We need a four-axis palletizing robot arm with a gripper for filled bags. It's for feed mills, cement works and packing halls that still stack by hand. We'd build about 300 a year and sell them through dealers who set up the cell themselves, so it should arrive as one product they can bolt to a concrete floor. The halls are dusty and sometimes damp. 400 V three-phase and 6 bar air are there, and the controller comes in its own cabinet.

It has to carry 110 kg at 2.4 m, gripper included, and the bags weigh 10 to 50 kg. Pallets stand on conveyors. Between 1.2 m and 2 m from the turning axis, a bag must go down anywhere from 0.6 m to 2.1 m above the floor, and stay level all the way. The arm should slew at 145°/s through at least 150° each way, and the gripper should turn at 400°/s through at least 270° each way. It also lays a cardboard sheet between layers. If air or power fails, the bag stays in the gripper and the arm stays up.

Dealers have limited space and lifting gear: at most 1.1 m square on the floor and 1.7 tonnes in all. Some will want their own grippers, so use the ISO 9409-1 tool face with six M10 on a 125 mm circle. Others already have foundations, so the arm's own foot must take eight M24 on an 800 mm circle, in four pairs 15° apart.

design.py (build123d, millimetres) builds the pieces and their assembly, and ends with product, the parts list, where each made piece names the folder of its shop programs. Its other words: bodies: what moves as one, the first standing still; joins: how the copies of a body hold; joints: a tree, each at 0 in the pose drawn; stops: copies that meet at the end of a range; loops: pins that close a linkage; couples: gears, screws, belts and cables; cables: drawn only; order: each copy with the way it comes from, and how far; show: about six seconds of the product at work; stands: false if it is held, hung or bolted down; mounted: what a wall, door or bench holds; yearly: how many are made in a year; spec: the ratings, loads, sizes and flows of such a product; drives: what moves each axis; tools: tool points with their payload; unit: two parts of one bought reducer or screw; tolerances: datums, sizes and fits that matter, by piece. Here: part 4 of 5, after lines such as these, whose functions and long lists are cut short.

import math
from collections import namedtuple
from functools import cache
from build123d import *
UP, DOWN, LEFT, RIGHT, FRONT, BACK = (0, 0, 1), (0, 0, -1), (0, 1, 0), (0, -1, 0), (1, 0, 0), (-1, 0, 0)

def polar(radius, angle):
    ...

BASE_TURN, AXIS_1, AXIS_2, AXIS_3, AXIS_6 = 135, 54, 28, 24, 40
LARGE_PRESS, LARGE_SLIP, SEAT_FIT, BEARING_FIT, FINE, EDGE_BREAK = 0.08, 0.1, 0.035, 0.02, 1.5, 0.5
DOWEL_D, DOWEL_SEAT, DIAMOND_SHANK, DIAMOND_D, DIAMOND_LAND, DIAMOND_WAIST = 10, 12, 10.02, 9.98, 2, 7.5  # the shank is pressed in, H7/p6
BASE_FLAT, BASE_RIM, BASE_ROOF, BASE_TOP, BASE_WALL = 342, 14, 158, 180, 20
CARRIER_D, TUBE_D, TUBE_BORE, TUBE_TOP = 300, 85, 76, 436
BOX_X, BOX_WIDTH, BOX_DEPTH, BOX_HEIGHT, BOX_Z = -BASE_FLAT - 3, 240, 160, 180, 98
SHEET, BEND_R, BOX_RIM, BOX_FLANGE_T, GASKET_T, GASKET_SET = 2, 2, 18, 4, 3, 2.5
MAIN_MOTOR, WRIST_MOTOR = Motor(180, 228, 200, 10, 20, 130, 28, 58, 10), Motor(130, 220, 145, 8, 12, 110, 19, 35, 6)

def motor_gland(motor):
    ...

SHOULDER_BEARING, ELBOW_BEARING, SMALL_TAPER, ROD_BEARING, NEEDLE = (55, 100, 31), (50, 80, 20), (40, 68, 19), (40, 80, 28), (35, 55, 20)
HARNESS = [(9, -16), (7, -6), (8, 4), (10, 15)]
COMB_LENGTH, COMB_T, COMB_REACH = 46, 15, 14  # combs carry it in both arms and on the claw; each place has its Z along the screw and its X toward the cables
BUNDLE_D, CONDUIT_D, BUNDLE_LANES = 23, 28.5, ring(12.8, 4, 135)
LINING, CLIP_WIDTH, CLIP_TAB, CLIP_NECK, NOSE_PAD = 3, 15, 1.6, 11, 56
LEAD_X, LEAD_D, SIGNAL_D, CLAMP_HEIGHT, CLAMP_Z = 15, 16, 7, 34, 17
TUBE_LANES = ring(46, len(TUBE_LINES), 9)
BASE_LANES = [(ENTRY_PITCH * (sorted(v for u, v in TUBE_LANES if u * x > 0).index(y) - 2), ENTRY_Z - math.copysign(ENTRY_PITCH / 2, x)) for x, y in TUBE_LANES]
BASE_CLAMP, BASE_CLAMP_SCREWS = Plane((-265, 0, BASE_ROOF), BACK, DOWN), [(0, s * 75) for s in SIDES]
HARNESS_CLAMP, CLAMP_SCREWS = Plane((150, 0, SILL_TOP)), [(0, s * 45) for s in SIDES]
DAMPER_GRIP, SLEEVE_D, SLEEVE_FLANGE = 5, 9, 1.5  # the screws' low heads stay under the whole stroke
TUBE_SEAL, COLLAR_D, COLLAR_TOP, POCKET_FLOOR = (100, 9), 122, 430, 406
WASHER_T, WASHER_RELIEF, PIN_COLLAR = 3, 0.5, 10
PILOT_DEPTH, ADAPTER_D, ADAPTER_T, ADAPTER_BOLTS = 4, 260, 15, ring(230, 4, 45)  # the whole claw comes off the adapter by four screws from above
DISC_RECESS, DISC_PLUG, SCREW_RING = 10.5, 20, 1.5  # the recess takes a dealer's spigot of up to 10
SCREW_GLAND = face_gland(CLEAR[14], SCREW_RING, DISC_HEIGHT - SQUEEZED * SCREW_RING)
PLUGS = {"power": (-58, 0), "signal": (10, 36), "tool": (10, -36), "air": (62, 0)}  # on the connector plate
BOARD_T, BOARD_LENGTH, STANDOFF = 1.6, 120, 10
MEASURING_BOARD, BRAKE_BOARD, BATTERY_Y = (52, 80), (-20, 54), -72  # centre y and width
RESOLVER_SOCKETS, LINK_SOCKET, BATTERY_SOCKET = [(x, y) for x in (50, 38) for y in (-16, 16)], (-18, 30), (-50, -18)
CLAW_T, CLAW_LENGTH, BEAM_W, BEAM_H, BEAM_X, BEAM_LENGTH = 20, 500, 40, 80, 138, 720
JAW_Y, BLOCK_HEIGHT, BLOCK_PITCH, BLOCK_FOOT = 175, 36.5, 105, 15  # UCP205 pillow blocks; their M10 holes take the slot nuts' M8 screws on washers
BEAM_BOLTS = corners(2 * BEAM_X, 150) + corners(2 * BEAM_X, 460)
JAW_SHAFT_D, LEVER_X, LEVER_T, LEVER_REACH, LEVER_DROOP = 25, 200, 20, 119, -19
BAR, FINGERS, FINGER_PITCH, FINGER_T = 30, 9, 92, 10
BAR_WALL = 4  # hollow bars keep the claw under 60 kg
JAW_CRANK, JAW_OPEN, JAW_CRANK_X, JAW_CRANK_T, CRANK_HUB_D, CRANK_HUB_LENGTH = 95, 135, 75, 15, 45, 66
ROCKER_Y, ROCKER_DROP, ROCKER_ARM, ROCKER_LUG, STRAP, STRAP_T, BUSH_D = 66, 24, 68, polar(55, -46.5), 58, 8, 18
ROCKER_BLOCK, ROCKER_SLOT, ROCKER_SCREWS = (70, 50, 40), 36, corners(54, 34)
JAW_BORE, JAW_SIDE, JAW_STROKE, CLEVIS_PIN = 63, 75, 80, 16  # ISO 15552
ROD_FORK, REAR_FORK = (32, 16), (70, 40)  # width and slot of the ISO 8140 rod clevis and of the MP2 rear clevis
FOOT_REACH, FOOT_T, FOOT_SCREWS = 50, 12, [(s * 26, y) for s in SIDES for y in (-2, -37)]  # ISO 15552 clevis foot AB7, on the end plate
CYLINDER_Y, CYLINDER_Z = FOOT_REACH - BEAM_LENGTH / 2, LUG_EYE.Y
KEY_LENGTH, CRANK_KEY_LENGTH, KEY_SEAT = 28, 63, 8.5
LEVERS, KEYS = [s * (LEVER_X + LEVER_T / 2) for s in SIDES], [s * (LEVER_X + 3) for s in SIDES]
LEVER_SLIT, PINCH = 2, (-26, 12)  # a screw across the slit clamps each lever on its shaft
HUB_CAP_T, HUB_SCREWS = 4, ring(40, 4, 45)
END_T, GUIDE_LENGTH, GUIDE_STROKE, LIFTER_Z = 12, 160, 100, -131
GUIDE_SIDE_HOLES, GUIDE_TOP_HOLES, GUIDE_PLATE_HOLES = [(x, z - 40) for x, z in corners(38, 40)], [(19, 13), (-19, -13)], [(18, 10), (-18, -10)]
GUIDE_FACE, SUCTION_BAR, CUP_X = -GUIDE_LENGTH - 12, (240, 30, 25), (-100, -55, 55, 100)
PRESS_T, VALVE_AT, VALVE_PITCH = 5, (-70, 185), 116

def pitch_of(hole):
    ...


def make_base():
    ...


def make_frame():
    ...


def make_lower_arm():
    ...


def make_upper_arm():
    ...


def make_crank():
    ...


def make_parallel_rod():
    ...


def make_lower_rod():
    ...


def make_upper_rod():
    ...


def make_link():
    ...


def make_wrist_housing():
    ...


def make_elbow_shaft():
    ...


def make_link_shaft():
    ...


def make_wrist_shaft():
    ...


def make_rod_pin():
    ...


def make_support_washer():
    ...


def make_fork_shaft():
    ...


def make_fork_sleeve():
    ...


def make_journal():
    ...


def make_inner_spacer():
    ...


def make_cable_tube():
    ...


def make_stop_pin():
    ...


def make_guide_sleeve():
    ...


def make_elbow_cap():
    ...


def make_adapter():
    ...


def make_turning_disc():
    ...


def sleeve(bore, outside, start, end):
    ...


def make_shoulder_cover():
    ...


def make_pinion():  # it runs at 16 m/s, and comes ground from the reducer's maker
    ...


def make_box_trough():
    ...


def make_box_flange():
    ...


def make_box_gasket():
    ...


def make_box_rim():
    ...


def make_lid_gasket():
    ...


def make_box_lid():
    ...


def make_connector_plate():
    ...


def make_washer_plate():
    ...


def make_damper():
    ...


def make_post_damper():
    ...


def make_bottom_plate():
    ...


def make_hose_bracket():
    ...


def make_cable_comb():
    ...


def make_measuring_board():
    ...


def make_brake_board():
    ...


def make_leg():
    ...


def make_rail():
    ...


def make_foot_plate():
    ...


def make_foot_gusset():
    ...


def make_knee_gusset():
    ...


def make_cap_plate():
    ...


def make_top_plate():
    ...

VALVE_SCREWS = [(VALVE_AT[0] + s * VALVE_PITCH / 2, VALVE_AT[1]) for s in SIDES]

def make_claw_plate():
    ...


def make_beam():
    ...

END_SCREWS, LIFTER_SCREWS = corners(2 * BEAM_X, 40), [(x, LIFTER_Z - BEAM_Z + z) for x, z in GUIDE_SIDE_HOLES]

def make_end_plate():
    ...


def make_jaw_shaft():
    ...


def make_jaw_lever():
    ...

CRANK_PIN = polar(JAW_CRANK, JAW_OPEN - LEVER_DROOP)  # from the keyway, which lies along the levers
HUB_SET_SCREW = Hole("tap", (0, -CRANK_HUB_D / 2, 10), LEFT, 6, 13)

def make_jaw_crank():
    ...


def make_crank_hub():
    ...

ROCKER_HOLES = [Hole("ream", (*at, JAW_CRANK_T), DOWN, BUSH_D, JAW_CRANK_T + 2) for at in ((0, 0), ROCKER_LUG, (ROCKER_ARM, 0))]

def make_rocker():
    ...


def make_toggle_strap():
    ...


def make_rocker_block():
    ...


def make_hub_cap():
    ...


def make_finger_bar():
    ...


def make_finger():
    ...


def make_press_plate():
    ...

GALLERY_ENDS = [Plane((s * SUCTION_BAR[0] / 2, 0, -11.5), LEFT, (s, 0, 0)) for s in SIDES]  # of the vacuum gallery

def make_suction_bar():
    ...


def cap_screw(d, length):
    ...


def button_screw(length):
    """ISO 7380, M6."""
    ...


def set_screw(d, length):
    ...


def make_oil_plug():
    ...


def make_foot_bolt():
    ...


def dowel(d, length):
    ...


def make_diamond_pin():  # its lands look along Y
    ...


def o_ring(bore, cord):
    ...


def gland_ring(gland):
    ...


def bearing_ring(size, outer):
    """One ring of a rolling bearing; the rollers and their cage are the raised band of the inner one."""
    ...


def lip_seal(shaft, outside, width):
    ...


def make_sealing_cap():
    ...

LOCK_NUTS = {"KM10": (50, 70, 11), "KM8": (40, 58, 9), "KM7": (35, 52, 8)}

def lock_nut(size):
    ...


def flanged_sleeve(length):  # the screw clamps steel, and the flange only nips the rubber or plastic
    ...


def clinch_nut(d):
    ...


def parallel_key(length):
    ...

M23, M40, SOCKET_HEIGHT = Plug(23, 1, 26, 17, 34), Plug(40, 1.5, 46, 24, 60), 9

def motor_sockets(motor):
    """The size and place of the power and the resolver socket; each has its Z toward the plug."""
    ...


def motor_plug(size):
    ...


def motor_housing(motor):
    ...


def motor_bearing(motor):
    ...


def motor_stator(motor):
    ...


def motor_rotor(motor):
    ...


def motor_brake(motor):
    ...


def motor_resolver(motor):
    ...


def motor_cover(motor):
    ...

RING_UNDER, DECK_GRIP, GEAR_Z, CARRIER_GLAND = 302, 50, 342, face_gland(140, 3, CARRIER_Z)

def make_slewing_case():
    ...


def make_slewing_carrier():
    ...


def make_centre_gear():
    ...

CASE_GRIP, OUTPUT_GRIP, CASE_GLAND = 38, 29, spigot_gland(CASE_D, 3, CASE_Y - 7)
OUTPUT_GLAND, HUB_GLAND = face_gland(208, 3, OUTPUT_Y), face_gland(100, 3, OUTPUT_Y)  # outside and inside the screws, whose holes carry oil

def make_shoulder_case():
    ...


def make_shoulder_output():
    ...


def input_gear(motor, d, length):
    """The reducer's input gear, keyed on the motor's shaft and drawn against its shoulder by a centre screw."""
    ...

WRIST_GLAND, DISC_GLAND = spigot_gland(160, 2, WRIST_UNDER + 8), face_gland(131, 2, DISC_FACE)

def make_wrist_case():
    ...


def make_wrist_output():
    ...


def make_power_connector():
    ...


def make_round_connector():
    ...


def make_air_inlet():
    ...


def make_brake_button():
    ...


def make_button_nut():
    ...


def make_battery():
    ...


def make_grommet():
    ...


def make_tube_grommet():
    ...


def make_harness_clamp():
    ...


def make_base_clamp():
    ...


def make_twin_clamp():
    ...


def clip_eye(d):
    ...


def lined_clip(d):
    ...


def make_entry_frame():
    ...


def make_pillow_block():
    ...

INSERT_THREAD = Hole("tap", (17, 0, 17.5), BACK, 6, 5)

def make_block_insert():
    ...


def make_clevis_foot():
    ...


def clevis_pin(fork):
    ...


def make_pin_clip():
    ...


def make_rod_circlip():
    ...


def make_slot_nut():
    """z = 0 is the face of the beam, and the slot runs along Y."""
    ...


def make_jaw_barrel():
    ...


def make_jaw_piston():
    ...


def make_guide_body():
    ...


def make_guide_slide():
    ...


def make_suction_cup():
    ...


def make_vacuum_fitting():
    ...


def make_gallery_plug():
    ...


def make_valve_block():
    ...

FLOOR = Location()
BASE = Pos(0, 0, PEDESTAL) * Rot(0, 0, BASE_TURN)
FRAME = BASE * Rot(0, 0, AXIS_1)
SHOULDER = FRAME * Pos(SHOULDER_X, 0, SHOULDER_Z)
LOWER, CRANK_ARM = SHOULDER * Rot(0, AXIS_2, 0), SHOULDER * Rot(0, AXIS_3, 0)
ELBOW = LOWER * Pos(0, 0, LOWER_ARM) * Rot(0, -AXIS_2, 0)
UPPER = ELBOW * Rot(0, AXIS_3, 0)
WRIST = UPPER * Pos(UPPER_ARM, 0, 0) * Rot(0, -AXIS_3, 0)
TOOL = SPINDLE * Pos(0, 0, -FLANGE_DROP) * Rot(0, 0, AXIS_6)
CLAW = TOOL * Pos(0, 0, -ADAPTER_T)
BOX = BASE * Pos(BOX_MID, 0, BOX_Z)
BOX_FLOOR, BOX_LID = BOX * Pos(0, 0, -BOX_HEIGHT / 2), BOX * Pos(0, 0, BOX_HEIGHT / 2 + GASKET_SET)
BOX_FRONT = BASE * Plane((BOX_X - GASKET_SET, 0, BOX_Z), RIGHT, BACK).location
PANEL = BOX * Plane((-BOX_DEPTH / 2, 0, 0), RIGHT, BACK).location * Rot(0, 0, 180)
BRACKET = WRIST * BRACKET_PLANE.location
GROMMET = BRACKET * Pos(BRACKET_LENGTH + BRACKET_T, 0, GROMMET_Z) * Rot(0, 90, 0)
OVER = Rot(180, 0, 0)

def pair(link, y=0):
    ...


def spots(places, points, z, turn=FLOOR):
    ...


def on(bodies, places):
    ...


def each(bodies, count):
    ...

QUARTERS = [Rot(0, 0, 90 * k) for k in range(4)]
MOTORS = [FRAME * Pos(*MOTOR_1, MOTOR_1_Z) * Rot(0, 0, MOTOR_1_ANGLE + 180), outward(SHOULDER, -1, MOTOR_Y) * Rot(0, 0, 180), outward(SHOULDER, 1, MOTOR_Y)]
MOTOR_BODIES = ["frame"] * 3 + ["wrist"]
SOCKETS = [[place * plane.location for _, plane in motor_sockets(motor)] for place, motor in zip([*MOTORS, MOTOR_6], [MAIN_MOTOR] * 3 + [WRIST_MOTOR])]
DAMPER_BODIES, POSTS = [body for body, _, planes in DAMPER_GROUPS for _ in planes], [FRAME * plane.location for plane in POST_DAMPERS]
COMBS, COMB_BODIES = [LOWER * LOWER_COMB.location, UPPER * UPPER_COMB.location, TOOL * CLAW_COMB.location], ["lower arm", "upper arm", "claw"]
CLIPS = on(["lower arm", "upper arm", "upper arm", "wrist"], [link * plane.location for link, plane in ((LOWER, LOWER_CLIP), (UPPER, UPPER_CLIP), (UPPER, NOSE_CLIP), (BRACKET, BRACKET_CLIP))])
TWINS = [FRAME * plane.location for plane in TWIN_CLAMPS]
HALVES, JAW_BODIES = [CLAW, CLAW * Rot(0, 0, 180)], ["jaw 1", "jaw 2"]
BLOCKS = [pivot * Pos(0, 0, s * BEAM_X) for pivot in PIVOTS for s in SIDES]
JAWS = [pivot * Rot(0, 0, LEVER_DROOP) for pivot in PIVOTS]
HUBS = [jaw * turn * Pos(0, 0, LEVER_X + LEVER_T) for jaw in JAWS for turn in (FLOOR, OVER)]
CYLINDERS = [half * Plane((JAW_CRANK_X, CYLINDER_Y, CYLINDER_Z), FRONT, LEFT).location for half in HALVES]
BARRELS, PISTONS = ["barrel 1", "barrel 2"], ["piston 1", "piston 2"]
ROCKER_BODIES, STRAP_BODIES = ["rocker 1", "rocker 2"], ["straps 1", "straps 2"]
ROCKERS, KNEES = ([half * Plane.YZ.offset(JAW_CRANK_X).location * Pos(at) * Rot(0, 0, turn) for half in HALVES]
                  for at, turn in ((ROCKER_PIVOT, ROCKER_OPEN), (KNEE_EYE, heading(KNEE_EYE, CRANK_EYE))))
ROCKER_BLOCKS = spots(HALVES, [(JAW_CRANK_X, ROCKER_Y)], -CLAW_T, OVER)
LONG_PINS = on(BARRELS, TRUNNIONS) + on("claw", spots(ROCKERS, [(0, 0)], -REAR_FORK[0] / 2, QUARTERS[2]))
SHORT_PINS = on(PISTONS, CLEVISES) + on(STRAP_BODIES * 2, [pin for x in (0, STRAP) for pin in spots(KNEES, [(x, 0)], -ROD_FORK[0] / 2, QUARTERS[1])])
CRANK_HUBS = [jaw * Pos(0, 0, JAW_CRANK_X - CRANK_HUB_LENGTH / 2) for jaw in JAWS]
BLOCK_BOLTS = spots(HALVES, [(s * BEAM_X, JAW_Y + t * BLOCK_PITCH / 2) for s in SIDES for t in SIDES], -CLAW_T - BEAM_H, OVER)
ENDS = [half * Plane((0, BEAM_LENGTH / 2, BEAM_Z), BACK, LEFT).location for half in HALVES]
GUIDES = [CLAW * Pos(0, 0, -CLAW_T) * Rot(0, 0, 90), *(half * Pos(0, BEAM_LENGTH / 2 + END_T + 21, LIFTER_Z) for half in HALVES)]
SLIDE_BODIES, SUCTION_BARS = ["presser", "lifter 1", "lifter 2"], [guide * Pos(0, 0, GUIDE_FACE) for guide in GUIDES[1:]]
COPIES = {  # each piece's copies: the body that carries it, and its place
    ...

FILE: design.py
    "End screw": on("claw", spots(ENDS, END_SCREWS, END_T)),
    "Pillow block": on("claw", BLOCKS),
    "Block insert": on(each(JAW_BODIES, 2), BLOCKS),
    "Insert set screw": on(each(JAW_BODIES, 2), [block * Pos(JAW_SHAFT_D / 2 + 6, 0, INSERT_THREAD.at[2]) * Rot(0, 90, 0) for block in BLOCKS]),
    "Slot nut": on("claw", BLOCK_BOLTS + spots([CLAW], BEAM_BOLTS, -CLAW_T)),
    "Beam screw": on("claw", spots([CLAW], BEAM_BOLTS, 0)),
    "Block washer": on("claw", spots(BLOCK_BOLTS, [(0, 0)], BLOCK_FOOT)),
    "Block screw": on("claw", spots(BLOCK_BOLTS, [(0, 0)], BLOCK_FOOT + 1.6)),
    "Jaw shaft": on(JAW_BODIES, JAWS),
    "Key": on(each(JAW_BODIES, 2), [jaw * Pos(0, 0, z) for jaw in JAWS for z in KEYS]),
    "Crank key": on(JAW_BODIES, [jaw * Pos(0, 0, JAW_CRANK_X) for jaw in JAWS]),
    "Jaw crank": on(JAW_BODIES, [jaw * Pos(0, 0, JAW_CRANK_X - JAW_CRANK_T / 2) for jaw in JAWS]),
    "Crank hub": on(JAW_BODIES, CRANK_HUBS),
    "Crank set screw": on(JAW_BODIES, [hub * Pos(0, -JAW_SHAFT_D / 2 - 10, HUB_SET_SCREW.at[2]) * Rot(90, 0, 0) for hub in CRANK_HUBS]),
    "Jaw lever": on(each(JAW_BODIES, 2), [hub * Pos(0, 0, -LEVER_T) for hub in HUBS]),
    "Pinch screw": on(each(JAW_BODIES, 2), spots(HUBS, [PINCH], -LEVER_T / 2, Rot(-90, 0, 0))),
    "Hub cap": on(each(JAW_BODIES, 2), HUBS),
    "Hub screw": on(each(JAW_BODIES, 8), spots(HUBS, HUB_SCREWS, HUB_CAP_T)),
    "Shaft end screw": on(each(JAW_BODIES, 2), [hub * Pos(0, 0, HUB_CAP_T) for hub in HUBS]),
    "Finger bar": on(JAW_BODIES, [jaw * Pos(LEVER_REACH + BAR / 2, 0, 0) for jaw in JAWS]),
    "Finger": on(each(JAW_BODIES, FINGERS), [jaw * Pos(0, 0, (k - FINGERS // 2) * FINGER_PITCH - FINGER_T / 2) for jaw in JAWS for k in range(FINGERS)]),
    "Bar screw": on(each(JAW_BODIES, 2), [jaw * Pos(LEVER_REACH + BAR_WALL, 0, z) * Rot(0, 90, 0) for jaw in JAWS for z in LEVERS]),
    "Clevis foot": on("claw", CYLINDERS),
    "Clevis screw": on("claw", spots(CYLINDERS, FOOT_SCREWS, FOOT_T - FOOT_REACH)),
    "Jaw barrel": on(BARRELS, CYLINDERS),
    "Jaw piston": on(PISTONS, CYLINDERS),
    "Rocker block": on("claw", ROCKER_BLOCKS),
    "Rocker screw": on("claw", spots(ROCKER_BLOCKS, ROCKER_SCREWS, ROCKER_BLOCK[2])),
    "Rocker": on(ROCKER_BODIES, spots(ROCKERS, [(0, 0)], -JAW_CRANK_T / 2)),
    "Toggle strap": on(each(STRAP_BODIES, 2), [knee * turn * Pos(0, 0, ROD_FORK[1] / 2) for knee in KNEES for turn in (FLOOR, OVER)]),
    "Toggle bush": on(each(ROCKER_BODIES, 3), spots(ROCKERS, [hole.at[:2] for hole in ROCKER_HOLES], -JAW_CRANK_T / 2))
    + on(JAW_BODIES, spots(JAWS, [CRANK_PIN], JAW_CRANK_X - JAW_CRANK_T / 2)),
    "Clevis pin": SHORT_PINS,
    "Trunnion pin": LONG_PINS,
    "Pin clip": [(body, pin * Pos(0, 0, fork[0] + 0.22)) for pins, fork in ((LONG_PINS, REAR_FORK), (SHORT_PINS, ROD_FORK)) for body, pin in pins],
    "Guide body": on("claw", GUIDES),
    "Guide slide": on(SLIDE_BODIES, GUIDES),
    "Presser screw": on("claw", spots(GUIDES[:1], GUIDE_TOP_HOLES, CLAW_T - PILOT_DEPTH)),
    "Lifter screw": on("claw", spots(ENDS, LIFTER_SCREWS, END_T + 42)),
    "Press plate": on("presser", GUIDES[0] * Pos(0, 0, GUIDE_FACE - PRESS_T)),
    "Press plate screw": on("presser", spots(GUIDES[:1], GUIDE_PLATE_HOLES, GUIDE_FACE - PRESS_T, OVER)),
    "Suction bar": on(SLIDE_BODIES[1:], SUCTION_BARS),
    "Suction bar screw": on(each(SLIDE_BODIES[1:], 2), spots(SUCTION_BARS, GUIDE_PLATE_HOLES, -SUCTION_BAR[2], OVER)),
    "Suction cup": on(each(SLIDE_BODIES[1:], 4), spots(SUCTION_BARS, [(x, 0) for x in CUP_X], -SUCTION_BAR[2])),
    "Vacuum fitting": on(SLIDE_BODIES[1:], [bar * GALLERY_ENDS[0].location for bar in SUCTION_BARS]),
    "Gallery plug": on(SLIDE_BODIES[1:], [bar * GALLERY_ENDS[1].location for bar in SUCTION_BARS]),
    "Valve block": on("claw", CLAW * Pos(*VALVE_AT)),
    "Valve screw": on("claw", spots([CLAW], VALVE_SCREWS, 18)),
}


def placed(name, piece):
    return [place * piece for _, place in COPIES[name]]


if __name__ == "__main__":
    assembly = Compound(children=[
        *placed("Foot plate", make_foot_plate()),  # Foot plate
        *placed("Leg", make_leg()),  # Leg
        *placed("Foot gusset", make_foot_gusset()),  # Foot gusset
        *placed("Rail", make_rail()),  # Rail
        *placed("Knee gusset", make_knee_gusset()),  # Knee gusset
        *placed("Cap plate", make_cap_plate()),  # Cap plate
        *placed("Top plate", make_top_plate()),  # Top plate
        *placed("Guide sleeve", make_guide_sleeve()),  # Guide sleeve
        *placed("Base", make_base()),  # Base
        *placed("Foot washer", sleeve(25, 44, 0, 4)),  # Foot washer
        *placed("Foot bolt", make_foot_bolt()),  # Foot bolt
        *placed("Bottom plate", make_bottom_plate()),  # Bottom plate
        *placed("Bottom screw", cap_screw(6, 12)),  # Bottom screw
        *placed("Cable tube", make_cable_tube()),  # Cable tube
        *placed("Tube grommet", make_tube_grommet()),  # Tube grommet
        *placed("Washer plate", make_washer_plate()),  # Washer plate
        *placed("Carrier screw", cap_screw(16, 70)),  # Carrier screw
        *placed("Slewing carrier", make_slewing_carrier()),  # Slewing carrier
        *placed("Carrier O-ring", gland_ring(CARRIER_GLAND)),  # Carrier O-ring
        *placed("Slewing case", make_slewing_case()),  # Slewing case
        *placed("Centre gear", make_centre_gear()),  # Centre gear
        *placed("Frame", make_frame()),  # Frame
        *placed("Dowel", dowel(DOWEL_D, 2 * DOWEL_SEAT)),  # Dowel
        *placed("Diamond pin", make_diamond_pin()),  # Diamond pin
        *placed("Deck screw", cap_screw(12, 70)),  # Deck screw
        *placed("Tube seal", lip_seal(TUBE_D - 0.1, *TUBE_SEAL)),  # Tube seal
        *placed("Stop pin", make_stop_pin()),  # Stop pin
        *placed("Harness clamp", make_harness_clamp()),  # Harness clamp
        *placed("Clamp screw", cap_screw(8, 50)),  # Clamp screw
        *placed("Base clamp", make_base_clamp()),  # Base clamp
        *placed("Twin clamp", make_twin_clamp()),  # Twin clamp
        *placed("Small clamp screw", cap_screw(6, 45)),  # Small clamp screw
        *placed("Motor housing", motor_housing(MAIN_MOTOR)),  # Motor housing
        *placed("Motor stator", motor_stator(MAIN_MOTOR)),  # Motor stator
        *placed("Motor rotor", motor_rotor(MAIN_MOTOR)),  # Motor rotor
        *placed("Motor bearing", motor_bearing(MAIN_MOTOR)),  # Motor bearing
        *placed("Motor brake", motor_brake(MAIN_MOTOR)),  # Motor brake

        *placed("Motor resolver", motor_resolver(MAIN_MOTOR)),  # Motor resolver
        *placed("Motor cover", motor_cover(MAIN_MOTOR)),  # Motor cover
        *placed("Motor O-ring", gland_ring(motor_gland(MAIN_MOTOR))),  # Motor O-ring
        *placed("Motor screw", cap_screw(10, 40)),  # Motor screw
        *placed("Pinion", make_pinion()),  # Pinion
        *placed("Pinion washer", sleeve(11, 34, 0, WASHER_T)),  # Pinion washer
        *placed("Gear screw", cap_screw(10, 20)),  # Gear screw
        *placed("Shoulder case", make_shoulder_case()),  # Shoulder case
        *placed("Shoulder output", make_shoulder_output()),  # Shoulder output
        *placed("Shoulder input gear", input_gear(MAIN_MOTOR, 42, 76)),  # Shoulder input gear
        *placed("Case O-ring", gland_ring(CASE_GLAND)),  # Case O-ring
        *placed("Output O-ring", gland_ring(OUTPUT_GLAND)),  # Output O-ring
        *placed("Hub O-ring", gland_ring(HUB_GLAND)),  # Hub O-ring
        *placed("Case screw", cap_screw(12, 60)),  # Case screw
        *placed("Output screw", cap_screw(12, 45)),  # Output screw
        *placed("Shoulder cover", make_shoulder_cover()),  # Shoulder cover
        *placed("Cover O-ring", o_ring(305, 3)),  # Cover O-ring
        *placed("Cover screw", cap_screw(8, 35)),  # Cover screw
        *placed("Oil plug", make_oil_plug()),  # Oil plug
        *placed("Pipe plug", set_screw(16, 10)),  # Pipe plug
        *placed("Lower arm", make_lower_arm()),  # Lower arm
        *placed("Crank", make_crank()),  # Crank
        *placed("Journal", make_journal()),  # Journal
        *placed("Shoulder bearing outer", bearing_ring(SHOULDER_BEARING, True)),  # Shoulder bearing outer
        *placed("Shoulder bearing inner", bearing_ring(SHOULDER_BEARING, False)),  # Shoulder bearing inner
        *placed("Inner spacer", make_inner_spacer()),  # Inner spacer
        *placed("Damper", make_damper()),  # Damper
        *placed("Post damper", make_post_damper()),  # Post damper
        *placed("Damper sleeve", flanged_sleeve(DAMPER_GRIP)),  # Damper sleeve
        *placed("Damper screw", button_screw(16)),  # Damper screw
        *placed("Upper arm", make_upper_arm()),  # Upper arm
        *placed("Cable comb", make_cable_comb()),  # Cable comb
        *placed("Comb sleeve", flanged_sleeve(COMB_LENGTH + SLEEVE_FLANGE)),  # Comb sleeve
        *placed("Comb screw", cap_screw(6, 55)),  # Comb screw
        *placed("Conduit clip", lined_clip(CONDUIT_D)),  # Conduit clip
        *placed("Bundle clip", lined_clip(BUNDLE_D)),  # Bundle clip
        *placed("Clip screw", cap_screw(5, 10)),  # Clip screw
        *placed("Elbow shaft", make_elbow_shaft()),  # Elbow shaft
        *placed("Link shaft", make_link_shaft()),  # Link shaft
        *placed("Shaft lock screw", set_screw(10, 20)),  # Shaft lock screw
        *placed("Elbow seal", lip_seal(60, 72, 8)),  # Elbow seal
        *placed("Elbow bearing outer", bearing_ring(ELBOW_BEARING, True)),  # Elbow bearing outer
        *placed("Elbow bearing inner", bearing_ring(ELBOW_BEARING, False)),  # Elbow bearing inner
        *placed("Elbow nut", lock_nut("KM10")),  # Elbow nut
        *placed("Elbow cap", make_elbow_cap()),  # Elbow cap
        *placed("Link shaft seal", lip_seal(45, 80, 6)),  # Link shaft seal
        *placed("Parallel rod", make_parallel_rod()),  # Parallel rod
        *placed("Rod bearing outer", bearing_ring(ROD_BEARING, True)),  # Rod bearing outer
        *placed("Rod bearing inner", bearing_ring(ROD_BEARING, False)),  # Rod bearing inner
        *placed("Rod circlip", make_rod_circlip()),  # Rod circlip
        *placed("Fork shaft", make_fork_shaft()),  # Fork shaft
        *placed("Fork sleeve", make_fork_sleeve()),  # Fork sleeve
        *placed("Fork screw", cap_screw(12, 30)),  # Fork screw
        *placed("Link", make_link()),  # Link
        *placed("Link bearing outer", bearing_ring(SMALL_TAPER, True)),  # Link bearing outer
        *placed("Link bearing inner", bearing_ring(SMALL_TAPER, False)),  # Link bearing inner
        *placed("Pivot seal", lip_seal(45, 68, 5)),  # Pivot seal
        *placed("Pivot nut", lock_nut("KM8")),  # Pivot nut
        *placed("Sealing cap", make_sealing_cap()),  # Sealing cap
        *placed("Lower rod", make_lower_rod()),  # Lower rod
        *placed("Upper rod", make_upper_rod()),  # Upper rod
        *placed("Rod pin", make_rod_pin()),  # Rod pin
        *placed("Support washer", make_support_washer()),  # Support washer
        *placed("Needle bearing outer", bearing_ring(NEEDLE, True)),  # Needle bearing outer
        *placed("Needle bearing inner", bearing_ring(NEEDLE, False)),  # Needle bearing inner
        *placed("Rod nut", lock_nut("KM7")),  # Rod nut
        *placed("Wrist housing", make_wrist_housing()),  # Wrist housing
        *placed("Wrist plug", set_screw(12, 10)),  # Wrist plug
        *placed("Wrist shaft", make_wrist_shaft()),  # Wrist shaft
        *placed("Wrist seal", lip_seal(50, 62, 7)),  # Wrist seal
        *placed("Wrist bearing outer", bearing_ring(SMALL_TAPER, True)),  # Wrist bearing outer
        *placed("Wrist bearing inner", bearing_ring(SMALL_TAPER, False)),  # Wrist bearing inner
        *placed("Wrist case", make_wrist_case()),  # Wrist case
        *placed("Wrist output", make_wrist_output()),  # Wrist output
        *placed("Wrist input gear", input_gear(WRIST_MOTOR, 32, 70)),  # Wrist input gear
        *placed("Wrist gear screw", cap_screw(6, 14)),  # Wrist gear screw
        *placed("Wrist case screw", cap_screw(8, 40)),  # Wrist case screw
        *placed("Wrist case O-ring", gland_ring(WRIST_GLAND)),  # Wrist case O-ring
        *placed("Wrist motor housing", motor_housing(WRIST_MOTOR)),  # Wrist motor housing
        *placed("Wrist motor stator", motor_stator(WRIST_MOTOR)),  # Wrist motor stator
        *placed("Wrist motor rotor", motor_rotor(WRIST_MOTOR)),  # Wrist motor rotor
        *placed("Wrist motor bearing", motor_bearing(WRIST_MOTOR)),  # Wrist motor bearing
        *placed("Wrist motor brake", motor_brake(WRIST_MOTOR)),  # Wrist motor brake
        *placed("Wrist motor resolver", motor_resolver(WRIST_MOTOR)),  # Wrist motor resolver
        *placed("Wrist motor cover", motor_cover(WRIST_MOTOR)),  # Wrist motor cover
        *placed("Wrist motor O-ring", gland_ring(motor_gland(WRIST_MOTOR))),  # Wrist motor O-ring
        *placed("Wrist motor screw", cap_screw(8, 25)),  # Wrist motor screw
        *placed("Power plug", motor_plug(M40)),  # Power plug
        *placed("Wrist power plug", motor_plug(M23)),  # Wrist power plug
        *placed("Resolver plug", motor_plug(M23)),  # Resolver plug
        *placed("Hose bracket", make_hose_bracket()),  # Hose bracket
        *placed("Bracket screw", cap_screw(6, 12)),  # Bracket screw
        *placed("Grommet", make_grommet()),  # Grommet
        *placed("Disc O-ring", gland_ring(DISC_GLAND)),  # Disc O-ring
        *placed("Turning disc", make_turning_disc()),  # Turning disc
        *placed("Disc plug", set_screw(DISC_PLUG, 10)),  # Disc plug
        *placed("Screw O-ring", gland_ring(SCREW_GLAND)),  # Screw O-ring
        *placed("Disc screw", cap_screw(14, 25)),  # Disc screw
        *placed("Box trough", make_box_trough()),  # Box trough
        *placed("Box flange", make_box_flange()),  # Box flange
        *placed("Entry frame", make_entry_frame()),  # Entry frame
        *placed("Entry screw", cap_screw(5, 25)),  # Entry screw
        *placed("Box rim", make_box_rim()),  # Box rim
        *placed("Box gasket", make_box_gasket()),  # Box gasket
        *placed("Lid gasket", make_lid_gasket()),  # Lid gasket
        *placed("Box lid", make_box_lid()),  # Box lid
        *placed("Connector plate", make_connector_plate()),  # Connector plate
        *placed("Clinch nut", clinch_nut(5)),  # Clinch nut
        *placed("Sheet screw", cap_screw(5, 10)),  # Sheet screw
        *placed("Connector nut", clinch_nut(4)),  # Connector nut
        *placed("Connector screw", cap_screw(4, 10)),  # Connector screw
        *placed("Box screw", cap_screw(6, 16)),  # Box screw
        *placed("Earth lug", sleeve(6.4, 12, 0, 1)),  # Earth lug
        *placed("Earth screw", cap_screw(6, 12)),  # Earth screw
        *placed("Standoff", sleeve(3, 4.2, 0, STANDOFF)),  # Standoff
        *placed("Measuring board", make_measuring_board()),  # Measuring board
        *placed("Brake board", make_brake_board()),  # Brake board
        *placed("Battery", make_battery()),  # Battery
        *placed("Board screw", cap_screw(3, 6)),  # Board screw
        *placed("Power connector", make_power_connector()),  # Power connector
        *placed("Round connector", make_round_connector()),  # Round connector
        *placed("Air inlet", make_air_inlet()),  # Air inlet
        *placed("Brake button", make_brake_button()),  # Brake button
        *placed("Button nut", make_button_nut()),  # Button nut
        *placed("Adapter", make_adapter()),  # Adapter
        *placed("Adapter screw", cap_screw(10, 30)),  # Adapter screw
        *placed("Claw plate", make_claw_plate()),  # Claw plate
        *placed("Tool screw", cap_screw(10, 30)),  # Tool screw
        *placed("Beam", make_beam()),  # Beam
        *placed("End plate", make_end_plate()),  # End plate
        *placed("End screw", cap_screw(8, 30)),  # End screw
        *placed("Pillow block", make_pillow_block()),  # Pillow block
        *placed("Block insert", make_block_insert()),  # Block insert
        *placed("Insert set screw", set_screw(6, 6)),  # Insert set screw
        *placed("Slot nut", make_slot_nut()),  # Slot nut
        *placed("Beam screw", cap_screw(8, 30)),  # Beam screw
        *placed("Block washer", sleeve(8.4, 16, 0, 1.6)),  # Block washer
        *placed("Block screw", cap_screw(8, 25)),  # Block screw
        *placed("Jaw shaft", make_jaw_shaft()),  # Jaw shaft
        *placed("Key", parallel_key(KEY_LENGTH)),  # Key
        *placed("Crank key", parallel_key(CRANK_KEY_LENGTH)),  # Crank key
        *placed("Jaw crank", make_jaw_crank()),  # Jaw crank
        *placed("Crank hub", make_crank_hub()),  # Crank hub
        *placed("Crank set screw", set_screw(6, 10)),  # Crank set screw
        *placed("Jaw lever", make_jaw_lever()),  # Jaw lever
        *placed("Pinch screw", cap_screw(8, 35)),  # Pinch screw
        *placed("Hub cap", make_hub_cap()),  # Hub cap
        *placed("Hub screw", cap_screw(5, 12)),  # Hub screw
        *placed("Shaft end screw", cap_screw(8, 20)),  # Shaft end screw
        *placed("Finger bar", make_finger_bar()),  # Finger bar
        *placed("Finger", make_finger()),  # Finger
        *placed("Bar screw", cap_screw(10, 25)),  # Bar screw
        *placed("Clevis foot", make_clevis_foot()),  # Clevis foot
        *placed("Clevis screw", cap_screw(8, 25)),  # Clevis screw
        *placed("Jaw barrel", make_jaw_barrel()),  # Jaw barrel
        *placed("Jaw piston", make_jaw_piston()),  # Jaw piston
        *placed("Rocker block", make_rocker_block()),  # Rocker block
        *placed("Rocker screw", cap_screw(6, 55)),  # Rocker screw
        *placed("Rocker", make_rocker()),  # Rocker
        *placed("Toggle strap", make_toggle_strap()),  # Toggle strap
        *placed("Toggle bush", sleeve(CLEVIS_PIN, BUSH_D + SEAT_FIT, 0, JAW_CRANK_T)),  # Toggle bush
        *placed("Clevis pin", clevis_pin(ROD_FORK)),  # Clevis pin
        *placed("Trunnion pin", clevis_pin(REAR_FORK)),  # Trunnion pin
        *placed("Pin clip", make_pin_clip()),  # Pin clip
        *placed("Guide body", make_guide_body()),  # Guide body
        *placed("Guide slide", make_guide_slide()),  # Guide slide
        *placed("Presser screw", cap_screw(6, 25)),  # Presser screw
        *placed("Lifter screw", cap_screw(6, 50)),  # Lifter screw
        *placed("Press plate", make_press_plate()),  # Press plate
        *placed("Press plate screw", cap_screw(6, 14)),  # Press plate screw
        *placed("Suction bar", make_suction_bar()),  # Suction bar
        *placed("Suction bar screw", cap_screw(6, 35)),  # Suction bar screw
        *placed("Suction cup", make_suction_cup()),  # Suction cup
        *placed("Vacuum fitting", make_vacuum_fitting()),  # Vacuum fitting
        *placed("Gallery plug", make_gallery_plug()),  # Gallery plug
        *placed("Valve block", make_valve_block()),  # Valve block
        *placed("Valve screw", cap_screw(6, 35)),  # Valve screw
    ])


# ======================================================================== the product
IRON, CAST_ALU, ALU, MILD, C45, ALLOY, STAINLESS = (
    "ductile iron", "aluminium A356", "aluminium 6061-T6", "mild steel S235", "steel C45", "alloy steel 42CrMo4", "stainless steel 304")
AUSTEMPERED = "austempered ductile iron"
# A356 is used as cast in the covers, and solution treated and aged to T6 in the upper rod. 42CrMo4 comes quenched and tempered. Both are named without their temper
WHITE, GREY, BLACKENED = "#eceee9 paint", "#c3cbc6 paint", "blackened steel"
HARD_STAINLESS = "hardened stainless steel"  # clinch fasteners of the grade for stainless sheet
MAIN_SERVO = "AC servo motor 400 V 7.5 kW, 24 N m rated, 70 N m peak, 1.1 N m/A, 5500 rpm, with 24 V brake of 40 N m and resolver; motor 1 with a weaker brake, 20 to 34 N m"
WRIST_SERVO = "AC servo motor 400 V 2.2 kW, 7 N m rated, 20 N m peak, 1.1 N m/A, 5500 rpm, with 24 V brake of 9 N m and resolver"
SLEWING_REDUCER = "hollow cycloidal reducer RV-320C, ratio 35.61, in its gear case, with main bearings for 20,580 N m of tilt and centre gear"
SHOULDER_REDUCER = "cycloidal reducer RV-380N, ratio 201, with main bearings, output seal and input gear"
WRIST_REDUCER = "cycloidal reducer RV-40E, ratio 81, with main bearings, output seal and input gear"
JAW_RAM = "pneumatic cylinder ISO 15552, bore 63, stroke 80, 6 bar, with clevises and two reed switches"
GUIDED_RAM = "guided pneumatic cylinder, bore 25, stroke 100, 6 bar, with two reed switches"


def made(folder, material, finish, **more):
    return {"folder": folder, "material": material, "finish": finish, **more}


def standard(name, finish=BLACKENED):
    return {"bought": name, "finish": finish}


def bought(name, grams, finish, **more):
    return {"bought": name, "grams": grams, "finish": finish, **more}


def rubber(name, grams):
    return bought(name, grams, "black rubber", material="rubber NBR")


def sealed(gland):
    return standard(f"ORING {gland.bore}x{gland.cord}", "black rubber")


def thread(male, d, pitch, start, end):
    return {"male": male, "d": d, "pitch": pitch, "from": [0, 0, start], "to": [0, 0, end]}


def tapped(holes):
    return [{"male": False, "d": h.d, "pitch": pitch_of(h), "from": h.at, "to": list(Vector(h.at) + Vector(h.along) * h.depth)} for h in holes]


def socket_threads(motor):
    return [{"male": True, "d": plug.d, "pitch": plug.pitch, "from": list(p.origin), "to": list(p.offset(SOCKET_HEIGHT).origin)} for plug, p in motor_sockets(motor)]


def bought_plug(plug, rating, grams):
    return bought(f"keyed sealed M{plug.d} {rating}, with cable gland", grams, "zinc steel", threads=[thread(False, plug.d, plug.pitch, 1.5, SOCKET_HEIGHT)])


def bought_nut(size, grams):
    d, _, height = LOCK_NUTS[size]
    return bought(f"bearing lock nut {size}, M{d} x {FINE}", grams, "steel", threads=[thread(False, d, FINE, 0, height)])


def n(name, first=None, last=None):
    """The names of a piece's copies: all of them, one, or a run."""
    return [f"{name}-{k}" for k in (range(first, (last or first) + 1) if first else range(1, len(COPIES[name]) + 1))]


def share(name, k, of=2):
    """The k-th of several equal shares of a piece's copies."""
    count = len(COPIES[name]) // of
    return n(name, count * (k - 1) + 1, count * k)


def place_of(copy):
    name, _, k = copy.rpartition("-")
    return COPIES[name][int(k) - 1][1]


def point(link, *xyz):
    return list((link * Pos(*xyz or (0, 0, 0))).position)


def way(link, direction=UP):
    return list(((link * Pos(*direction)).position - link.position).normalized())


def shift(link, *xyz):
    return list((link * Pos(*xyz)).position - link.position)


def joined(kind, first, second):
    """Joins copy to copy; where the second list is shorter, each of its copies takes an equal share."""
    return [[a, second[k * len(second) // len(first)], kind] for k, a in enumerate(first)]


def put(copies, travel, direction=UP, link=None):
    """A step of assembly; the direction is in the first copy's own axes unless a link is given."""
    return {"put": copies, "from": way(link or place_of(copies[0]), direction), "travel": travel}


def first(copies):
    return {"put": copies}


def aside(name, steps, travel, direction, link):
    return [{"group": name, "steps": steps}, put(["@" + name], travel, direction, link)]


def bearing(name, k):
    return n(f"{name} bearing outer", k) + n(f"{name} bearing inner", k)


def servo(name, k, of):
    return [copy for part in ("housing", "stator", "rotor", "bearing", "brake", "resolver", "cover") for copy in share(f"{name} {part}", k, of)]


def geared(k, *gear):
    """A main motor with its O-ring and gear, which go in with it and come out with it."""
    steps = [first(servo("Motor", k, 3)), put(n("Motor O-ring", k), 70, DOWN), *(put(copies, 70, DOWN) for copies in gear), put(n("Gear screw", k), 60)]
    return [*aside(f"motor {k}", steps, 120, UP, MOTORS[k - 1]), put(share("Motor screw", k, 3), 260)]


def damped(body):
    """Each damper of a body, with its sleeves and screws."""
    pads = list(zip(n("Damper") + n("Post damper"), DAMPER_BODIES + ["frame"] * len(POSTS)))
    return [step for k, (copy, carrier) in enumerate(pads, 1) if carrier == body
            for step in (put([copy], 25), put(share("Damper sleeve", k, len(pads)), 40), put(share("Damper screw", k, len(pads)), 50))]


def hinge(name, parent, child, link, axis=LEFT, **more):
    return {"name": name, "type": "hinge", "on": parent, "moves": child, "at": point(link), "axis": way(link, axis), **more}


def slide(name, parent, child, link, axis, stroke):
    return {**hinge(name, parent, child, link, axis), "type": "slide", "range": [0, stroke]}


def loop(a, b, link, axis=LEFT):
    return {"between": [a, b], "at": point(link), "axis": way(link, axis)}


BODIES = {}
for piece_name, copies in COPIES.items():
    for number, (carrier, _) in enumerate(copies, 1):
        BODIES.setdefault(carrier, []).append(f"{piece_name}-{number}")

# Screws and lock nuts go in with thread locker; the joint between frame and slewing case, and the cable tube's seat, get liquid gasket. Neither is listed
JOINS = [
    # MAG fillet welds
    *joined("weld", n("Leg"), n("Foot plate")), *joined("weld", n("Foot gusset"), n("Leg")), *joined("weld", n("Foot gusset"), n("Foot plate")),
    *joined("weld", n("Rail"), n("Leg")), *joined("weld", n("Rail"), n("Leg", 2, 4) + n("Leg", 1)), *joined("weld", n("Knee gusset"), ["Rail-3", "Rail-6", "Rail-12"]),
    *joined("weld", n("Knee gusset"), [f"Leg-{k}" for k in (2, 1, 3, 2, 1, 4)]), *joined("weld", n("Leg") + n("Rail")[2::3], n("Cap plate")),
    ["Top plate-1", "Cap plate-1", "weld"], *joined("weld", n("Finger"), n("Finger bar")),
    # axis 1
    *joined("press", n("Guide sleeve"), n("Top plate")), ["Cable tube-1", "Base-1", "press"], ["Tube grommet-1", "Cable tube-1", "press"],
    *joined("press", ["Dowel-1", "Diamond pin-1", *n("Tube seal"), "Stop pin-1"], n("Frame")), ["Diamond pin-2", "Turning disc-1", "press"], *joined("press", n("Diamond pin", 3, 4), n("Adapter")),
    # shoulder, elbow and wrist
    ["Journal-1", "Crank-1", "press"], *joined("press", n("Shoulder bearing inner"), n("Journal")),
    *joined("press", n("Elbow seal") + n("Elbow bearing outer") + n("Elbow cap") + n("Link shaft seal"), n("Lower arm")),
    *joined("press", n("Elbow shaft") + n("Link shaft") + n("Wrist shaft"), n("Upper arm")), *joined("press", n("Elbow bearing inner"), n("Elbow shaft") + n("Link shaft")),
    *joined("press", n("Link bearing outer") + n("Pivot seal", 5) + n("Sealing cap", 5), n("Link")), *joined("press", n("Link bearing inner"), n("Link shaft")),
    *joined("press", n("Wrist seal") + n("Wrist bearing outer") + n("Sealing cap", 6, 7), n("Wrist housing")), *joined("press", n("Wrist bearing inner"), n("Wrist shaft")),
    ["Grommet-1", "Hose bracket-1", "snap"], ["Clinch nut-17", "Hose bracket-1", "press"],
    # rods
    *joined("press", n("Rod bearing outer"), n("Parallel rod")), *joined("press", n("Rod bearing inner"), n("Fork shaft")), *joined("press", n("Fork shaft"), ["Crank-1", "Upper arm-1"]),
    *joined("snap", n("Rod circlip"), n("Parallel rod")), *joined("press", n("Rod pin"), ["Frame-1", "Link-1", "Link-1", "Wrist housing-1"]), *joined("press", n("Needle bearing inner"), n("Rod pin")),
    *[j for name in ("Needle bearing outer", "Pivot seal", "Sealing cap") for j in joined("press", n(name, 1, 4), ["Lower rod-1", "Upper rod-1"])],
    # connector box and claw
    *joined("weld", n("Box flange") + n("Connector plate") + n("Box rim"), n("Box trough")), *joined("weld", n("Box flange") + n("Connector plate"), n("Box rim")),
    *joined("press", n("Clinch nut", 1, 6), n("Box rim")), *joined("press", n("Clinch nut", 7, 12) + n("Connector nut"), n("Connector plate")), *joined("press", n("Standoff"), n("Box trough")),
    *joined("press", n("Clinch nut", 13, 16), n("Box flange")),
    *joined("weld", n("Jaw crank"), n("Crank hub")), *joined("clamp", n("Jaw lever"), n("Jaw shaft")), *joined("snap", n("Pin clip"), n("Trunnion pin") + n("Clevis pin")),
    *joined("press", n("Toggle bush", 1, 6), n("Rocker")), *joined("press", n("Toggle bush", 7, 8), n("Jaw crank"))]

PEDESTAL_STEPS = [
    first(n("Foot plate")), put(n("Leg"), 60), put(n("Foot gusset"), 60, UP, FLOOR), *[put(share("Rail", k, 4), 200, LEFT, q) for k, q in enumerate(QUARTERS, 1)],
    *[put(share("Knee gusset", k, 3), 120) for k in (1, 2, 3)], put(n("Cap plate"), 60), put(n("Top plate"), 60), put(n("Guide sleeve"), 30)]
AXIS_1_STEPS = [
    *aside("foot", [
        first(n("Frame")), put(n("Tube seal", 1), 30), put(n("Dowel") + n("Diamond pin", 1), 30, DOWN), put(n("Rod pin", 1), 60), put(n("Stop pin"), 730),
        put(n("Slewing case") + n("Slewing carrier") + n("Centre gear"), 60, DOWN), put(n("Deck screw"), 100), put(n("Oil plug", 5), 30), put(n("Pipe plug", 1), 30), put(n("Carrier O-ring"), 30, DOWN),
        put(n("Base"), 80, DOWN), put(n("Washer plate"), 220, DOWN), put(n("Carrier screw"), 280), put(n("Cable tube"), 460, DOWN),
        put(n("Pipe plug", 2), 30), put(n("Base clamp"), 170), put(n("Small clamp screw", 4, 5), 190), put(n("Bottom plate"), 40, DOWN), put(n("Bottom screw"), 40)], 100, UP, FLOOR),
    *[{"put": share(name, k + 1, 4), "path": [[0, 0, 100], [300 * v for v in way(BASE * Rot(0, 0, 45 + 90 * k), FRONT)]]} for name in ("Foot washer", "Foot bolt") for k in range(4)],
    put(n("Tube seal", 2), 30, DOWN), put(n("Tube grommet"), 30), put(n("Harness clamp"), 40), put(n("Clamp screw"), 70),
    *[step for k in (1, 2, 3) for step in (put(n("Twin clamp", k), 40), put(n("Small clamp screw", k), 60))], *damped("ground"), *damped("frame"),
    *geared(1, n("Pinion"), n("Pinion washer"))]
SHOULDER_STEPS = [
    *aside("arm and crank", [
        first(n("Lower arm")), *damped("lower arm"),
        *aside("crank", [first(n("Crank")), put(n("Journal"), 140, DOWN), put(bearing("Shoulder", 2), 120, DOWN), put(n("Inner spacer"), 120, DOWN),
                         put(bearing("Shoulder", 1), 120, DOWN)], 200, LEFT, LOWER)], 400, UP, LOWER),
    *[step for k, out in enumerate(pair(SHOULDER), 1) for step in (
        *aside(f"reducer {k}", [first(n("Shoulder case", k) + n("Shoulder output", k)), *(put(n(f"{name} O-ring", k), 60, DOWN) for name in ("Case", "Output", "Hub"))], 130, UP, out),
        put(share("Case screw", k), 80), put(share("Output screw", k), 140),
        *aside(f"cover {k}", [first(n("Shoulder cover", k)), put(n("Cover O-ring", k), 20, DOWN)], 70, UP, out), put(share("Cover screw", k), 50),
        put(n("Oil plug", 2 * k - 1, 2 * k), 30), *geared(4 - k, n("Shoulder input gear", k)))]]
ARM_STEPS = [
    put(n("Upper arm"), 200, UP, LOWER), put(n("Elbow shaft"), 130), put(n("Link shaft"), 130), put(n("Shaft lock screw"), 50),
    put(n("Cable comb", 1, 2), 160, LEFT), put(n("Comb sleeve", 1, 2), 160), put(n("Comb screw", 1, 2), 170),
    {"put": n("Conduit clip", 1), "path": [shift(LOWER, 14, 4, -40), shift(LOWER, 0, 150, 0)]}, put(n("Clip screw", 1), 160),
    *[{"put": n(name, 2), "path": [shift(UPPER, 0, 14, 0), shift(UPPER, -40, 0, 0), shift(UPPER, -130, -14, 0), shift(UPPER, 0, 0, -130)]} for name in ("Conduit clip", "Clip screw")],
    *[step for k in (1, 2) for step in (put(n("Elbow seal", k), 130), put(bearing("Elbow", k), 130), put(n("Elbow nut", k), 100))], put(n("Elbow cap"), 30), put(n("Link shaft seal"), 80),
    *aside("parallel rod", [first(n("Parallel rod")), put(bearing("Rod", 1), 50), put(bearing("Rod", 2), 50), put(n("Rod circlip"), 20)], 150, BACK, UPPER),
    put(n("Fork shaft"), 130), put(n("Fork sleeve"), 55), put(n("Fork screw"), 35),
    *aside("link", [first(n("Link")), put(n("Rod pin", 2, 3), 60), put(bearing("Link", 1), 50, DOWN), put(n("Pivot seal", 5), 30, DOWN)], 100, RIGHT, ELBOW),
    put(bearing("Link", 2), 60), put(n("Pivot nut", 3), 40), put(n("Sealing cap", 5), 30)]
WRIST_STEPS = [
    *aside("wrist", [
        first(n("Wrist housing")), put(n("Rod pin", 4), 60),
        *aside("wrist reducer", [first(n("Wrist case") + n("Wrist output")), put(n("Wrist case O-ring"), 20)], 80, DOWN, WRIST), put(n("Wrist case screw"), 60),
        *aside("wrist motor", [first(servo("Wrist motor", 1, 1)), put(n("Wrist motor O-ring"), 50, DOWN), put(n("Wrist input gear"), 50, DOWN), put(n("Wrist gear screw"), 50)], 90, UP, WRIST),
        put(n("Wrist motor screw"), 30), put(n("Wrist plug", 1), 30), put(n("Wrist plug", 2), 30),
        put(n("Disc O-ring"), 20, DOWN),
        *aside("disc", [first(n("Turning disc")), put(n("Diamond pin", 2), 30), put(n("Disc plug"), 30), put(n("Screw O-ring"), 20)], 30, DOWN, TOOL), put(n("Disc screw"), 60)], 150, FRONT, WRIST),
    *[step for k in (1, 2) for step in (
        put(n("Wrist shaft", k), 110), put(n("Wrist seal", k), 70), put(bearing("Wrist", k), 60), put(n("Pivot nut", k), 40), put(n("Sealing cap", 5 + k), 30))],
    *[step for name, k in (("Lower rod", 1), ("Upper rod", 3)) for step in aside(name.lower(), [
        first(n(name)), put(bearing("Needle", k), 60), put(bearing("Needle", k + 1), 60), put(n("Support washer", k, k + 1), 30, DOWN),
        put(n("Pivot seal", k, k + 1), 30, DOWN)], 70, RIGHT, ELBOW)],
    put(n("Support washer", 5, 8), 40, DOWN), put(n("Rod nut"), 40), put(n("Sealing cap", 1, 4), 30),
    *aside("bracket", [first(n("Hose bracket")), put(n("Clinch nut", 17), 10)], 80, DOWN, BRACKET), put(n("Bracket screw"), 30), put(n("Grommet"), 30, DOWN),
    *[step for k in (1, 2) for step in (put(n("Bundle clip", k), 20), put(n("Clip screw", 2 + k), 40))],
    *[put([power, signal], 20) for power, signal in zip(n("Power plug") + n("Wrist power plug"), n("Resolver plug"))]]
BOX_STEPS = [
    put(n("Earth lug"), 20), put(n("Earth screw"), 30), put(n("Box gasket"), 20),
    *aside("box", [
        first(n("Box trough")), put(n("Standoff"), 20, DOWN),
        *aside("bulkhead", [first(n("Box flange")), put(n("Clinch nut", 13, 16), 10)], 20, FRONT, BASE),
        *aside("panel", [first(n("Connector plate")), put(n("Clinch nut", 7, 12) + n("Connector nut"), 10)], 20, BACK, BASE),
        *aside("rim", [first(n("Box rim")), put(n("Clinch nut", 1, 6), 10)], 20, UP, BASE),
        put(n("Measuring board") + n("Brake board") + n("Battery"), 200), put(n("Board screw"), 200), put(n("Entry frame"), 20, DOWN), put(n("Entry screw"), 30),
        put(n("Power connector") + n("Round connector") + n("Air inlet"), 40), put(n("Sheet screw", 7, 12) + n("Connector screw"), 20),
        put(n("Brake button"), 30), {"put": n("Button nut"), "path": [[60 * v for v in way(BASE, FRONT)], [0, 0, 60]]}], 40, BACK, BASE),
    put(n("Box screw"), 30), put(n("Lid gasket"), 20), put(n("Box lid"), 30), put(n("Sheet screw", 1, 6), 20)]
AXIS_1_STEPS[0]["steps"] += BOX_STEPS
CLAW_STEPS = [
    *aside("adapter", [first(n("Adapter")), put(n("Diamond pin", 3), 30), put(n("Diamond pin", 4), 30),
                       put(n("Cable comb", 3), 20, LEFT), put(n("Comb sleeve", 3), 60), put(n("Comb screw", 3), 70)], 80, DOWN, TOOL),
    put(n("Tool screw"), 50),
    *aside("claw", [
        first(n("Claw plate")),
        *aside("claw frame", [
            first(n("End plate", 1)), put(n("Beam"), 30, RIGHT, CLAW), put(share("End screw", 1), 40), put(n("Slot nut"), 620, RIGHT, CLAW),
            put(n("End plate", 2), 30), put(share("End screw", 2), 40),
            *(step for k in (1, 2) for step in (put(n("Clevis foot", k), 20), put(share("Clevis screw", k), 40)))], 250, DOWN, CLAW), put(n("Beam screw"), 40),
        *[step for k in (1, 2) for step in (
            *aside(f"toggle {k}", [
                first(n("Rocker", k)), put(n("Toggle bush", 3 * k - 2, 3 * k), 20), put(n("Rocker block", k), 50, DOWN), put(n("Trunnion pin", 2 + k), 90, DOWN), put(n("Pin clip", 2 + k), 25, BACK),
                put(n("Toggle strap", 2 * k - 1), 20), put(n("Toggle strap", 2 * k), 20), put(n("Clevis pin", 2 + k), 50, DOWN), put(n("Pin clip", 6 + k), 25, BACK)], 120, DOWN, CLAW),
            put(share("Rocker screw", k), 120), put(n("Jaw barrel", k) + n("Jaw piston", k), 80, DOWN, CLAW), put(n("Trunnion pin", k), 90, DOWN), put(n("Pin clip", k), 40, BACK),
            put(n("Clevis pin", k), 50, DOWN), put(n("Pin clip", 4 + k), 25, BACK))],
        put(n("Guide body", 1) + n("Guide slide", 1), 30, DOWN), put(n("Presser screw"), 40), put(n("Valve block"), 20), put(n("Valve screw"), 40),
        *[step for k in (1, 2) for step in (
            *aside(f"jaw shaft {k}", [
                first(n("Jaw shaft", k)), put(n("Crank key", k), 20, FRONT),
                *aside(f"jaw crank {k}", [first(n("Crank hub", k)), put(n("Jaw crank", k), 50), put(n("Toggle bush", 6 + k), 20)], 190, UP, JAWS[k - 1]), put(n("Crank set screw", k), 20),
                *(s for j, out in ((2 * k - 1, UP), (2 * k, DOWN)) for s in (
                    put(n("Pillow block", j) + n("Block insert", j), 120, out), put(n("Insert set screw", j), 20), put(n("Key", j), 20, FRONT), put(n("Jaw lever", j), 40),
                    put(n("Pinch screw", j), 70), put(n("Hub cap", j), 20), put(share("Hub screw", j, 4), 20), put(n("Shaft end screw", j), 30))),
                *aside(f"comb {k}", [first(n("Finger bar", k)), put(share("Finger", k), 40, FRONT)], 40, FRONT, JAWS[k - 1]), put(share("Bar screw", k), 60)], 150, DOWN, CLAW),
            put(share("Block washer", k), 60), put(share("Block screw", k), 80), put(n("Clevis pin", 4 + k), 50, DOWN), put(n("Pin clip", 8 + k), 25, BACK),
            put(n("Guide body", k + 1) + n("Guide slide", k + 1), 30, LEFT), put(share("Lifter screw", k), 70),
            put(n("Suction bar", k), 20, DOWN), put(n("Vacuum fitting", k), 20), put(n("Gallery plug", k), 20),
            put(share("Suction bar screw", k), 40), put(share("Suction cup", k), 30, DOWN))],
        put(n("Press plate"), 30, DOWN), put(n("Press plate screw"), 30)], 80, DOWN, CLAW),
    *[{"put": n("Adapter screw", k), "path": [[0, 0, 42], [400 * v for v in way(TOOL, (*at, 0))]]} for k, at in enumerate(ADAPTER_BOLTS, 1)]]


def via(body, link, xyz, direction):
    return [body, point(link, *xyz), way(link, direction)]


def cable(d, *runs, finish="black rubber"):
    return {"d": d, "finish": finish, "through": [stop for run in runs for stop in run]}


def from_panel(plug, x=0, y=0):
    return [via("ground", PANEL * Pos(*PLUGS[plug]), (x, y, -18 if plug in ("signal", "tool") else -22), DOWN)]


def at_board(board, socket, direction=UP):
    return [via("ground", BOX_FLOOR * Pos(0, board[0], STANDOFF + BOARD_T), (*socket, 0), direction)]


def from_board(k, lane):
    (x, y), (across, level) = RESOLVER_SOCKETS[k], BASE_LANES[lane]
    y += MEASURING_BOARD[0]
    return [*at_board(MEASURING_BOARD, RESOLVER_SOCKETS[k]), via("ground", BOX, (x, (y + 2 * across) / 3, level - BOX_Z - 42), (0, (across - y) / 55, 1))]


def through_clamp(body, place, y, z=CLAMP_Z, way=1):
    return [via(body, place, (way * x, y, z), (way, 0, 0)) for x in (-15, 15)]


def up_axis_1(lane):
    """Through the entry frame and the base's clamp, round a hanging loop and up the tube, in one of ten lanes that lie straight at axis 1's zero."""
    (x, y), (across, level) = TUBE_LANES[lane], BASE_LANES[lane]
    return [via("ground", BOX_FRONT, (-across, level - BOX_Z, BOX_FLANGE_T), DOWN), *through_clamp("ground", BASE * BASE_CLAMP.location, across, BASE_ROOF - level, -1),
            via("ground", BASE, (x - 85, 0.9 * across, 48 - x), FRONT), via("ground", BASE, (x, y, 150), UP),
            via("ground", BASE * Rot(0, 0, AXIS_1 / 2), (x, y, 295), (-y, x, 210)), via("frame", FRAME, (x, y, TUBE_TOP + 8), UP)]


def into_motor(k, s):
    return [via(MOTOR_BODIES[k], SOCKETS[k][s < 0], (0, 0, (M40 if k < 3 and s > 0 else M23).length), DOWN)]


def to_motor(k, s):
    """From the top of the cable tube through a twin clamp to a main motor; s is 1 for its power cable and -1 for its resolver cable."""
    before = [((20 - 6 * s, 77, 492 + 7 * s), (0.55 - s / 4, 1, s / 7 - 0.25)), ((46 - 5 * s, -50 - 2 * s, 504 - 7 * s), (1, s / 10 - 0.7, 0)), ((15 + 10 * s, 83 - 6 * s, 522 + 13 * s), (0.5, 1, s / 7 - 0.25))]
    after = [
        [(MOTORS[0], (4 - 20 * s, 192 + 26 * s, z), UP) for z in (80, 136)],
        [(FRAME, (241 + 13 * s, -176, 456), RIGHT), (FRAME, (241 + 13 * s, -235, 456), RIGHT), (FRAME, (252 + 16 * s, -400, 490), (0, -1, 0.6))],
        [(FRAME, (160 + 4 * s, 350, 497 + 7 * s), (1 - s / 5, 1, 0))]]
    return [via("frame", FRAME, *before[k]), *through_clamp("frame", TWINS[k], s * LEAD_X), *(via("frame", *stop) for stop in after[k]), *into_motor(k, s)]


def through_comb(k, lane):
    return [via(COMB_BODIES[k], COMBS[k], (COMB_REACH, s * COMB_T, COMB_LENGTH / 2 + lane), LEFT) for s in (-1, 1)]

def through_clip(k, reach=CLIP_WIDTH / 2, way=1):
    x, _, z = clip_eye(CONDUIT_D if k < 2 else BUNDLE_D)
    return [via(*CLIPS[k], (x, way * y, z), (0, way, 0)) for y in (-reach, reach)]


def bundled(stops, k, across):
    """One of the four lines, beside the stops of their bundle's middle."""
    plane = Plane(stops[0][1], across, stops[0][2])
    for body, at, along in stops:
        turn = (plane.z_dir + Vector(along)) / (1 + plane.z_dir.dot(Vector(along)))
        plane = Plane(at, plane.x_dir - turn * plane.x_dir.dot(Vector(along)), along)
        yield [body, list(plane.from_local_coords(BUNDLE_LANES[k])), along]


# Round a slack loop, and through the lower arm's hub
OVER_SHOULDER = [
    via("frame", FRAME, (245, 0, 447), FRONT), via("frame", FRAME, (326, -14, 526), (0, -0.25, 1)),
    via("lower arm", LOWER, (32, -52, -72), (-0.6, 0, 0.8)), via("lower arm", LOWER, (26, -52, 180), (0.1, 0, 1))]
# The conduit is 670 long between its clips. It rolls on the elbow's hub, and its arch in the upper arm takes up the fold at a radius of 75 or more
OVER_ELBOW = [
    *through_clip(0, 16), via("lower arm", LOWER, (38, 0, 812), (0.37, 0, 1)), via("upper arm", UPPER, (79, 0, 40), (0.14, 0, 1)),
    via("upper arm", UPPER, (180, 0, 134), FRONT), *through_clip(1, 16)]
# The loop is 310 long between its clips, and stands out to the left, clear of the gap that closes between upper arm and wrist motor
OVER_WRIST = [
    via("upper arm", UPPER, (800, 0, 24), FRONT), via("upper arm", UPPER, (897, -10, 63), (0.7, -0.5, 1)), via("upper arm", UPPER, (943, -30, 77), (1, 0.1, -0.1)),
    *through_clip(2, way=-1), via("wrist", WRIST, (28, 142, 138), (0.9, 0, 0.5)), *through_clip(3)]


def along_arm(k):
    y = HARNESS[k][1]
    return [
        via("frame", FRAME, (62, y, 486), FRONT), *through_clamp("frame", FRAME * HARNESS_CLAMP.location, y), *bundled(OVER_SHOULDER, k, way(FRAME, LEFT)), *through_comb(0, y),
        *bundled(OVER_ELBOW, k, way(FRAME, LEFT)), *through_comb(1, y), *bundled(OVER_WRIST, k, way(UPPER, LEFT))]


def to_wrist_motor(s):
    return [via("wrist", WRIST, (218 + 12 * s, 88 - 3 * s, 90), DOWN), *into_motor(3, s)]


def to_claw(s, lane):
    """Behind the bracket, through its grommet and down in a loop of over a metre, which winds round the wrist as the claw turns."""
    return [via("wrist", WRIST, (262, 46 - 6 * s, 135 + 4 * s), (1, -0.4, 0)), via("wrist", GROMMET, (5 * s, 0, -25), UP), via("wrist", GROMMET, (5 * s, 0, 25), UP),
            via("wrist", WRIST, (405 + 6 * s, -100, 255), (0, -1, -0.5)), via("wrist", WRIST, (350 + 6 * s, -310, 10), (-0.2, -0.2, -1)),
            via("claw", TOOL, (-10, -220, 45 + 6 * s), (0.7, 1, -0.3)), *through_comb(2, lane), via("claw", CLAW, (85, 225, 34 + 6 * s), (-0.6, 1, 0)),
            via("claw", CLAW, (-15, 276 + 6 * s, 32), BACK), via("claw", CLAW * Pos(*VALVE_AT), (10 - 10 * s, 48, 30), RIGHT)]


def claw_hose(valve, level, half, *stops, d=6, finish="black rubber"):
    """From the valve terminal down through a window of the claw plate."""
    x, lane = 20 * valve - 40, 10 + 2 * valve + level / 3
    start = via("claw", CLAW * Pos(*VALVE_AT), (x, -48, level), RIGHT)
    if half:
        run = [via("claw", TOOL, (-100 - 7 * valve, 0, level - 2), RIGHT), via("claw", TOOL, (-40, -112 - 6 * valve, level - 4), (0.5, -1, 0))]
    else:
        run = [via("claw", TOOL, (-20 + x / 2, 100, level), FRONT)]
    return cable(d, [start, *run, via("claw", HALVES[half], (lane, 150 + 11 * valve, -CLAW_T / 2), DOWN), *stops], finish=finish)


def to_ram(k, z, face=JAW_SIDE / 2):
    """Along the gap between the presser and a jaw cylinder's rod."""
    level = (z - 130) / 6
    return [via("claw", HALVES[k], (31, 70, CYLINDER_Z + level), RIGHT), via("claw", HALVES[k], (30, -40, CYLINDER_Z + level), (-0.15, -1, 0)),
            via(f"barrel {k + 1}", CYLINDERS[k], (-face - 20, -level, z + 21), DOWN), via(f"barrel {k + 1}", CYLINDERS[k], (-face, -level, z), FRONT)]


def to_lifter(k, lane, *stops):
    """Over the jaw, out through the end plate's hole in one of four lanes, and down outside the lifter."""
    x, z = polar(9, 45 + 90 * lane)
    return [*(via("claw", ENDS[k], (x, z, y), UP) for y in (-70, END_T + 10)), via("claw", GUIDES[k + 1], (-3 * x, 62 + z, -10), DOWN), *stops]


def to_guide(k, lane, z):
    return to_lifter(k, lane, via("claw", GUIDES[k + 1], (20, 50, z + 28), DOWN), via("claw", GUIDES[k + 1], (20, 21, z), RIGHT))
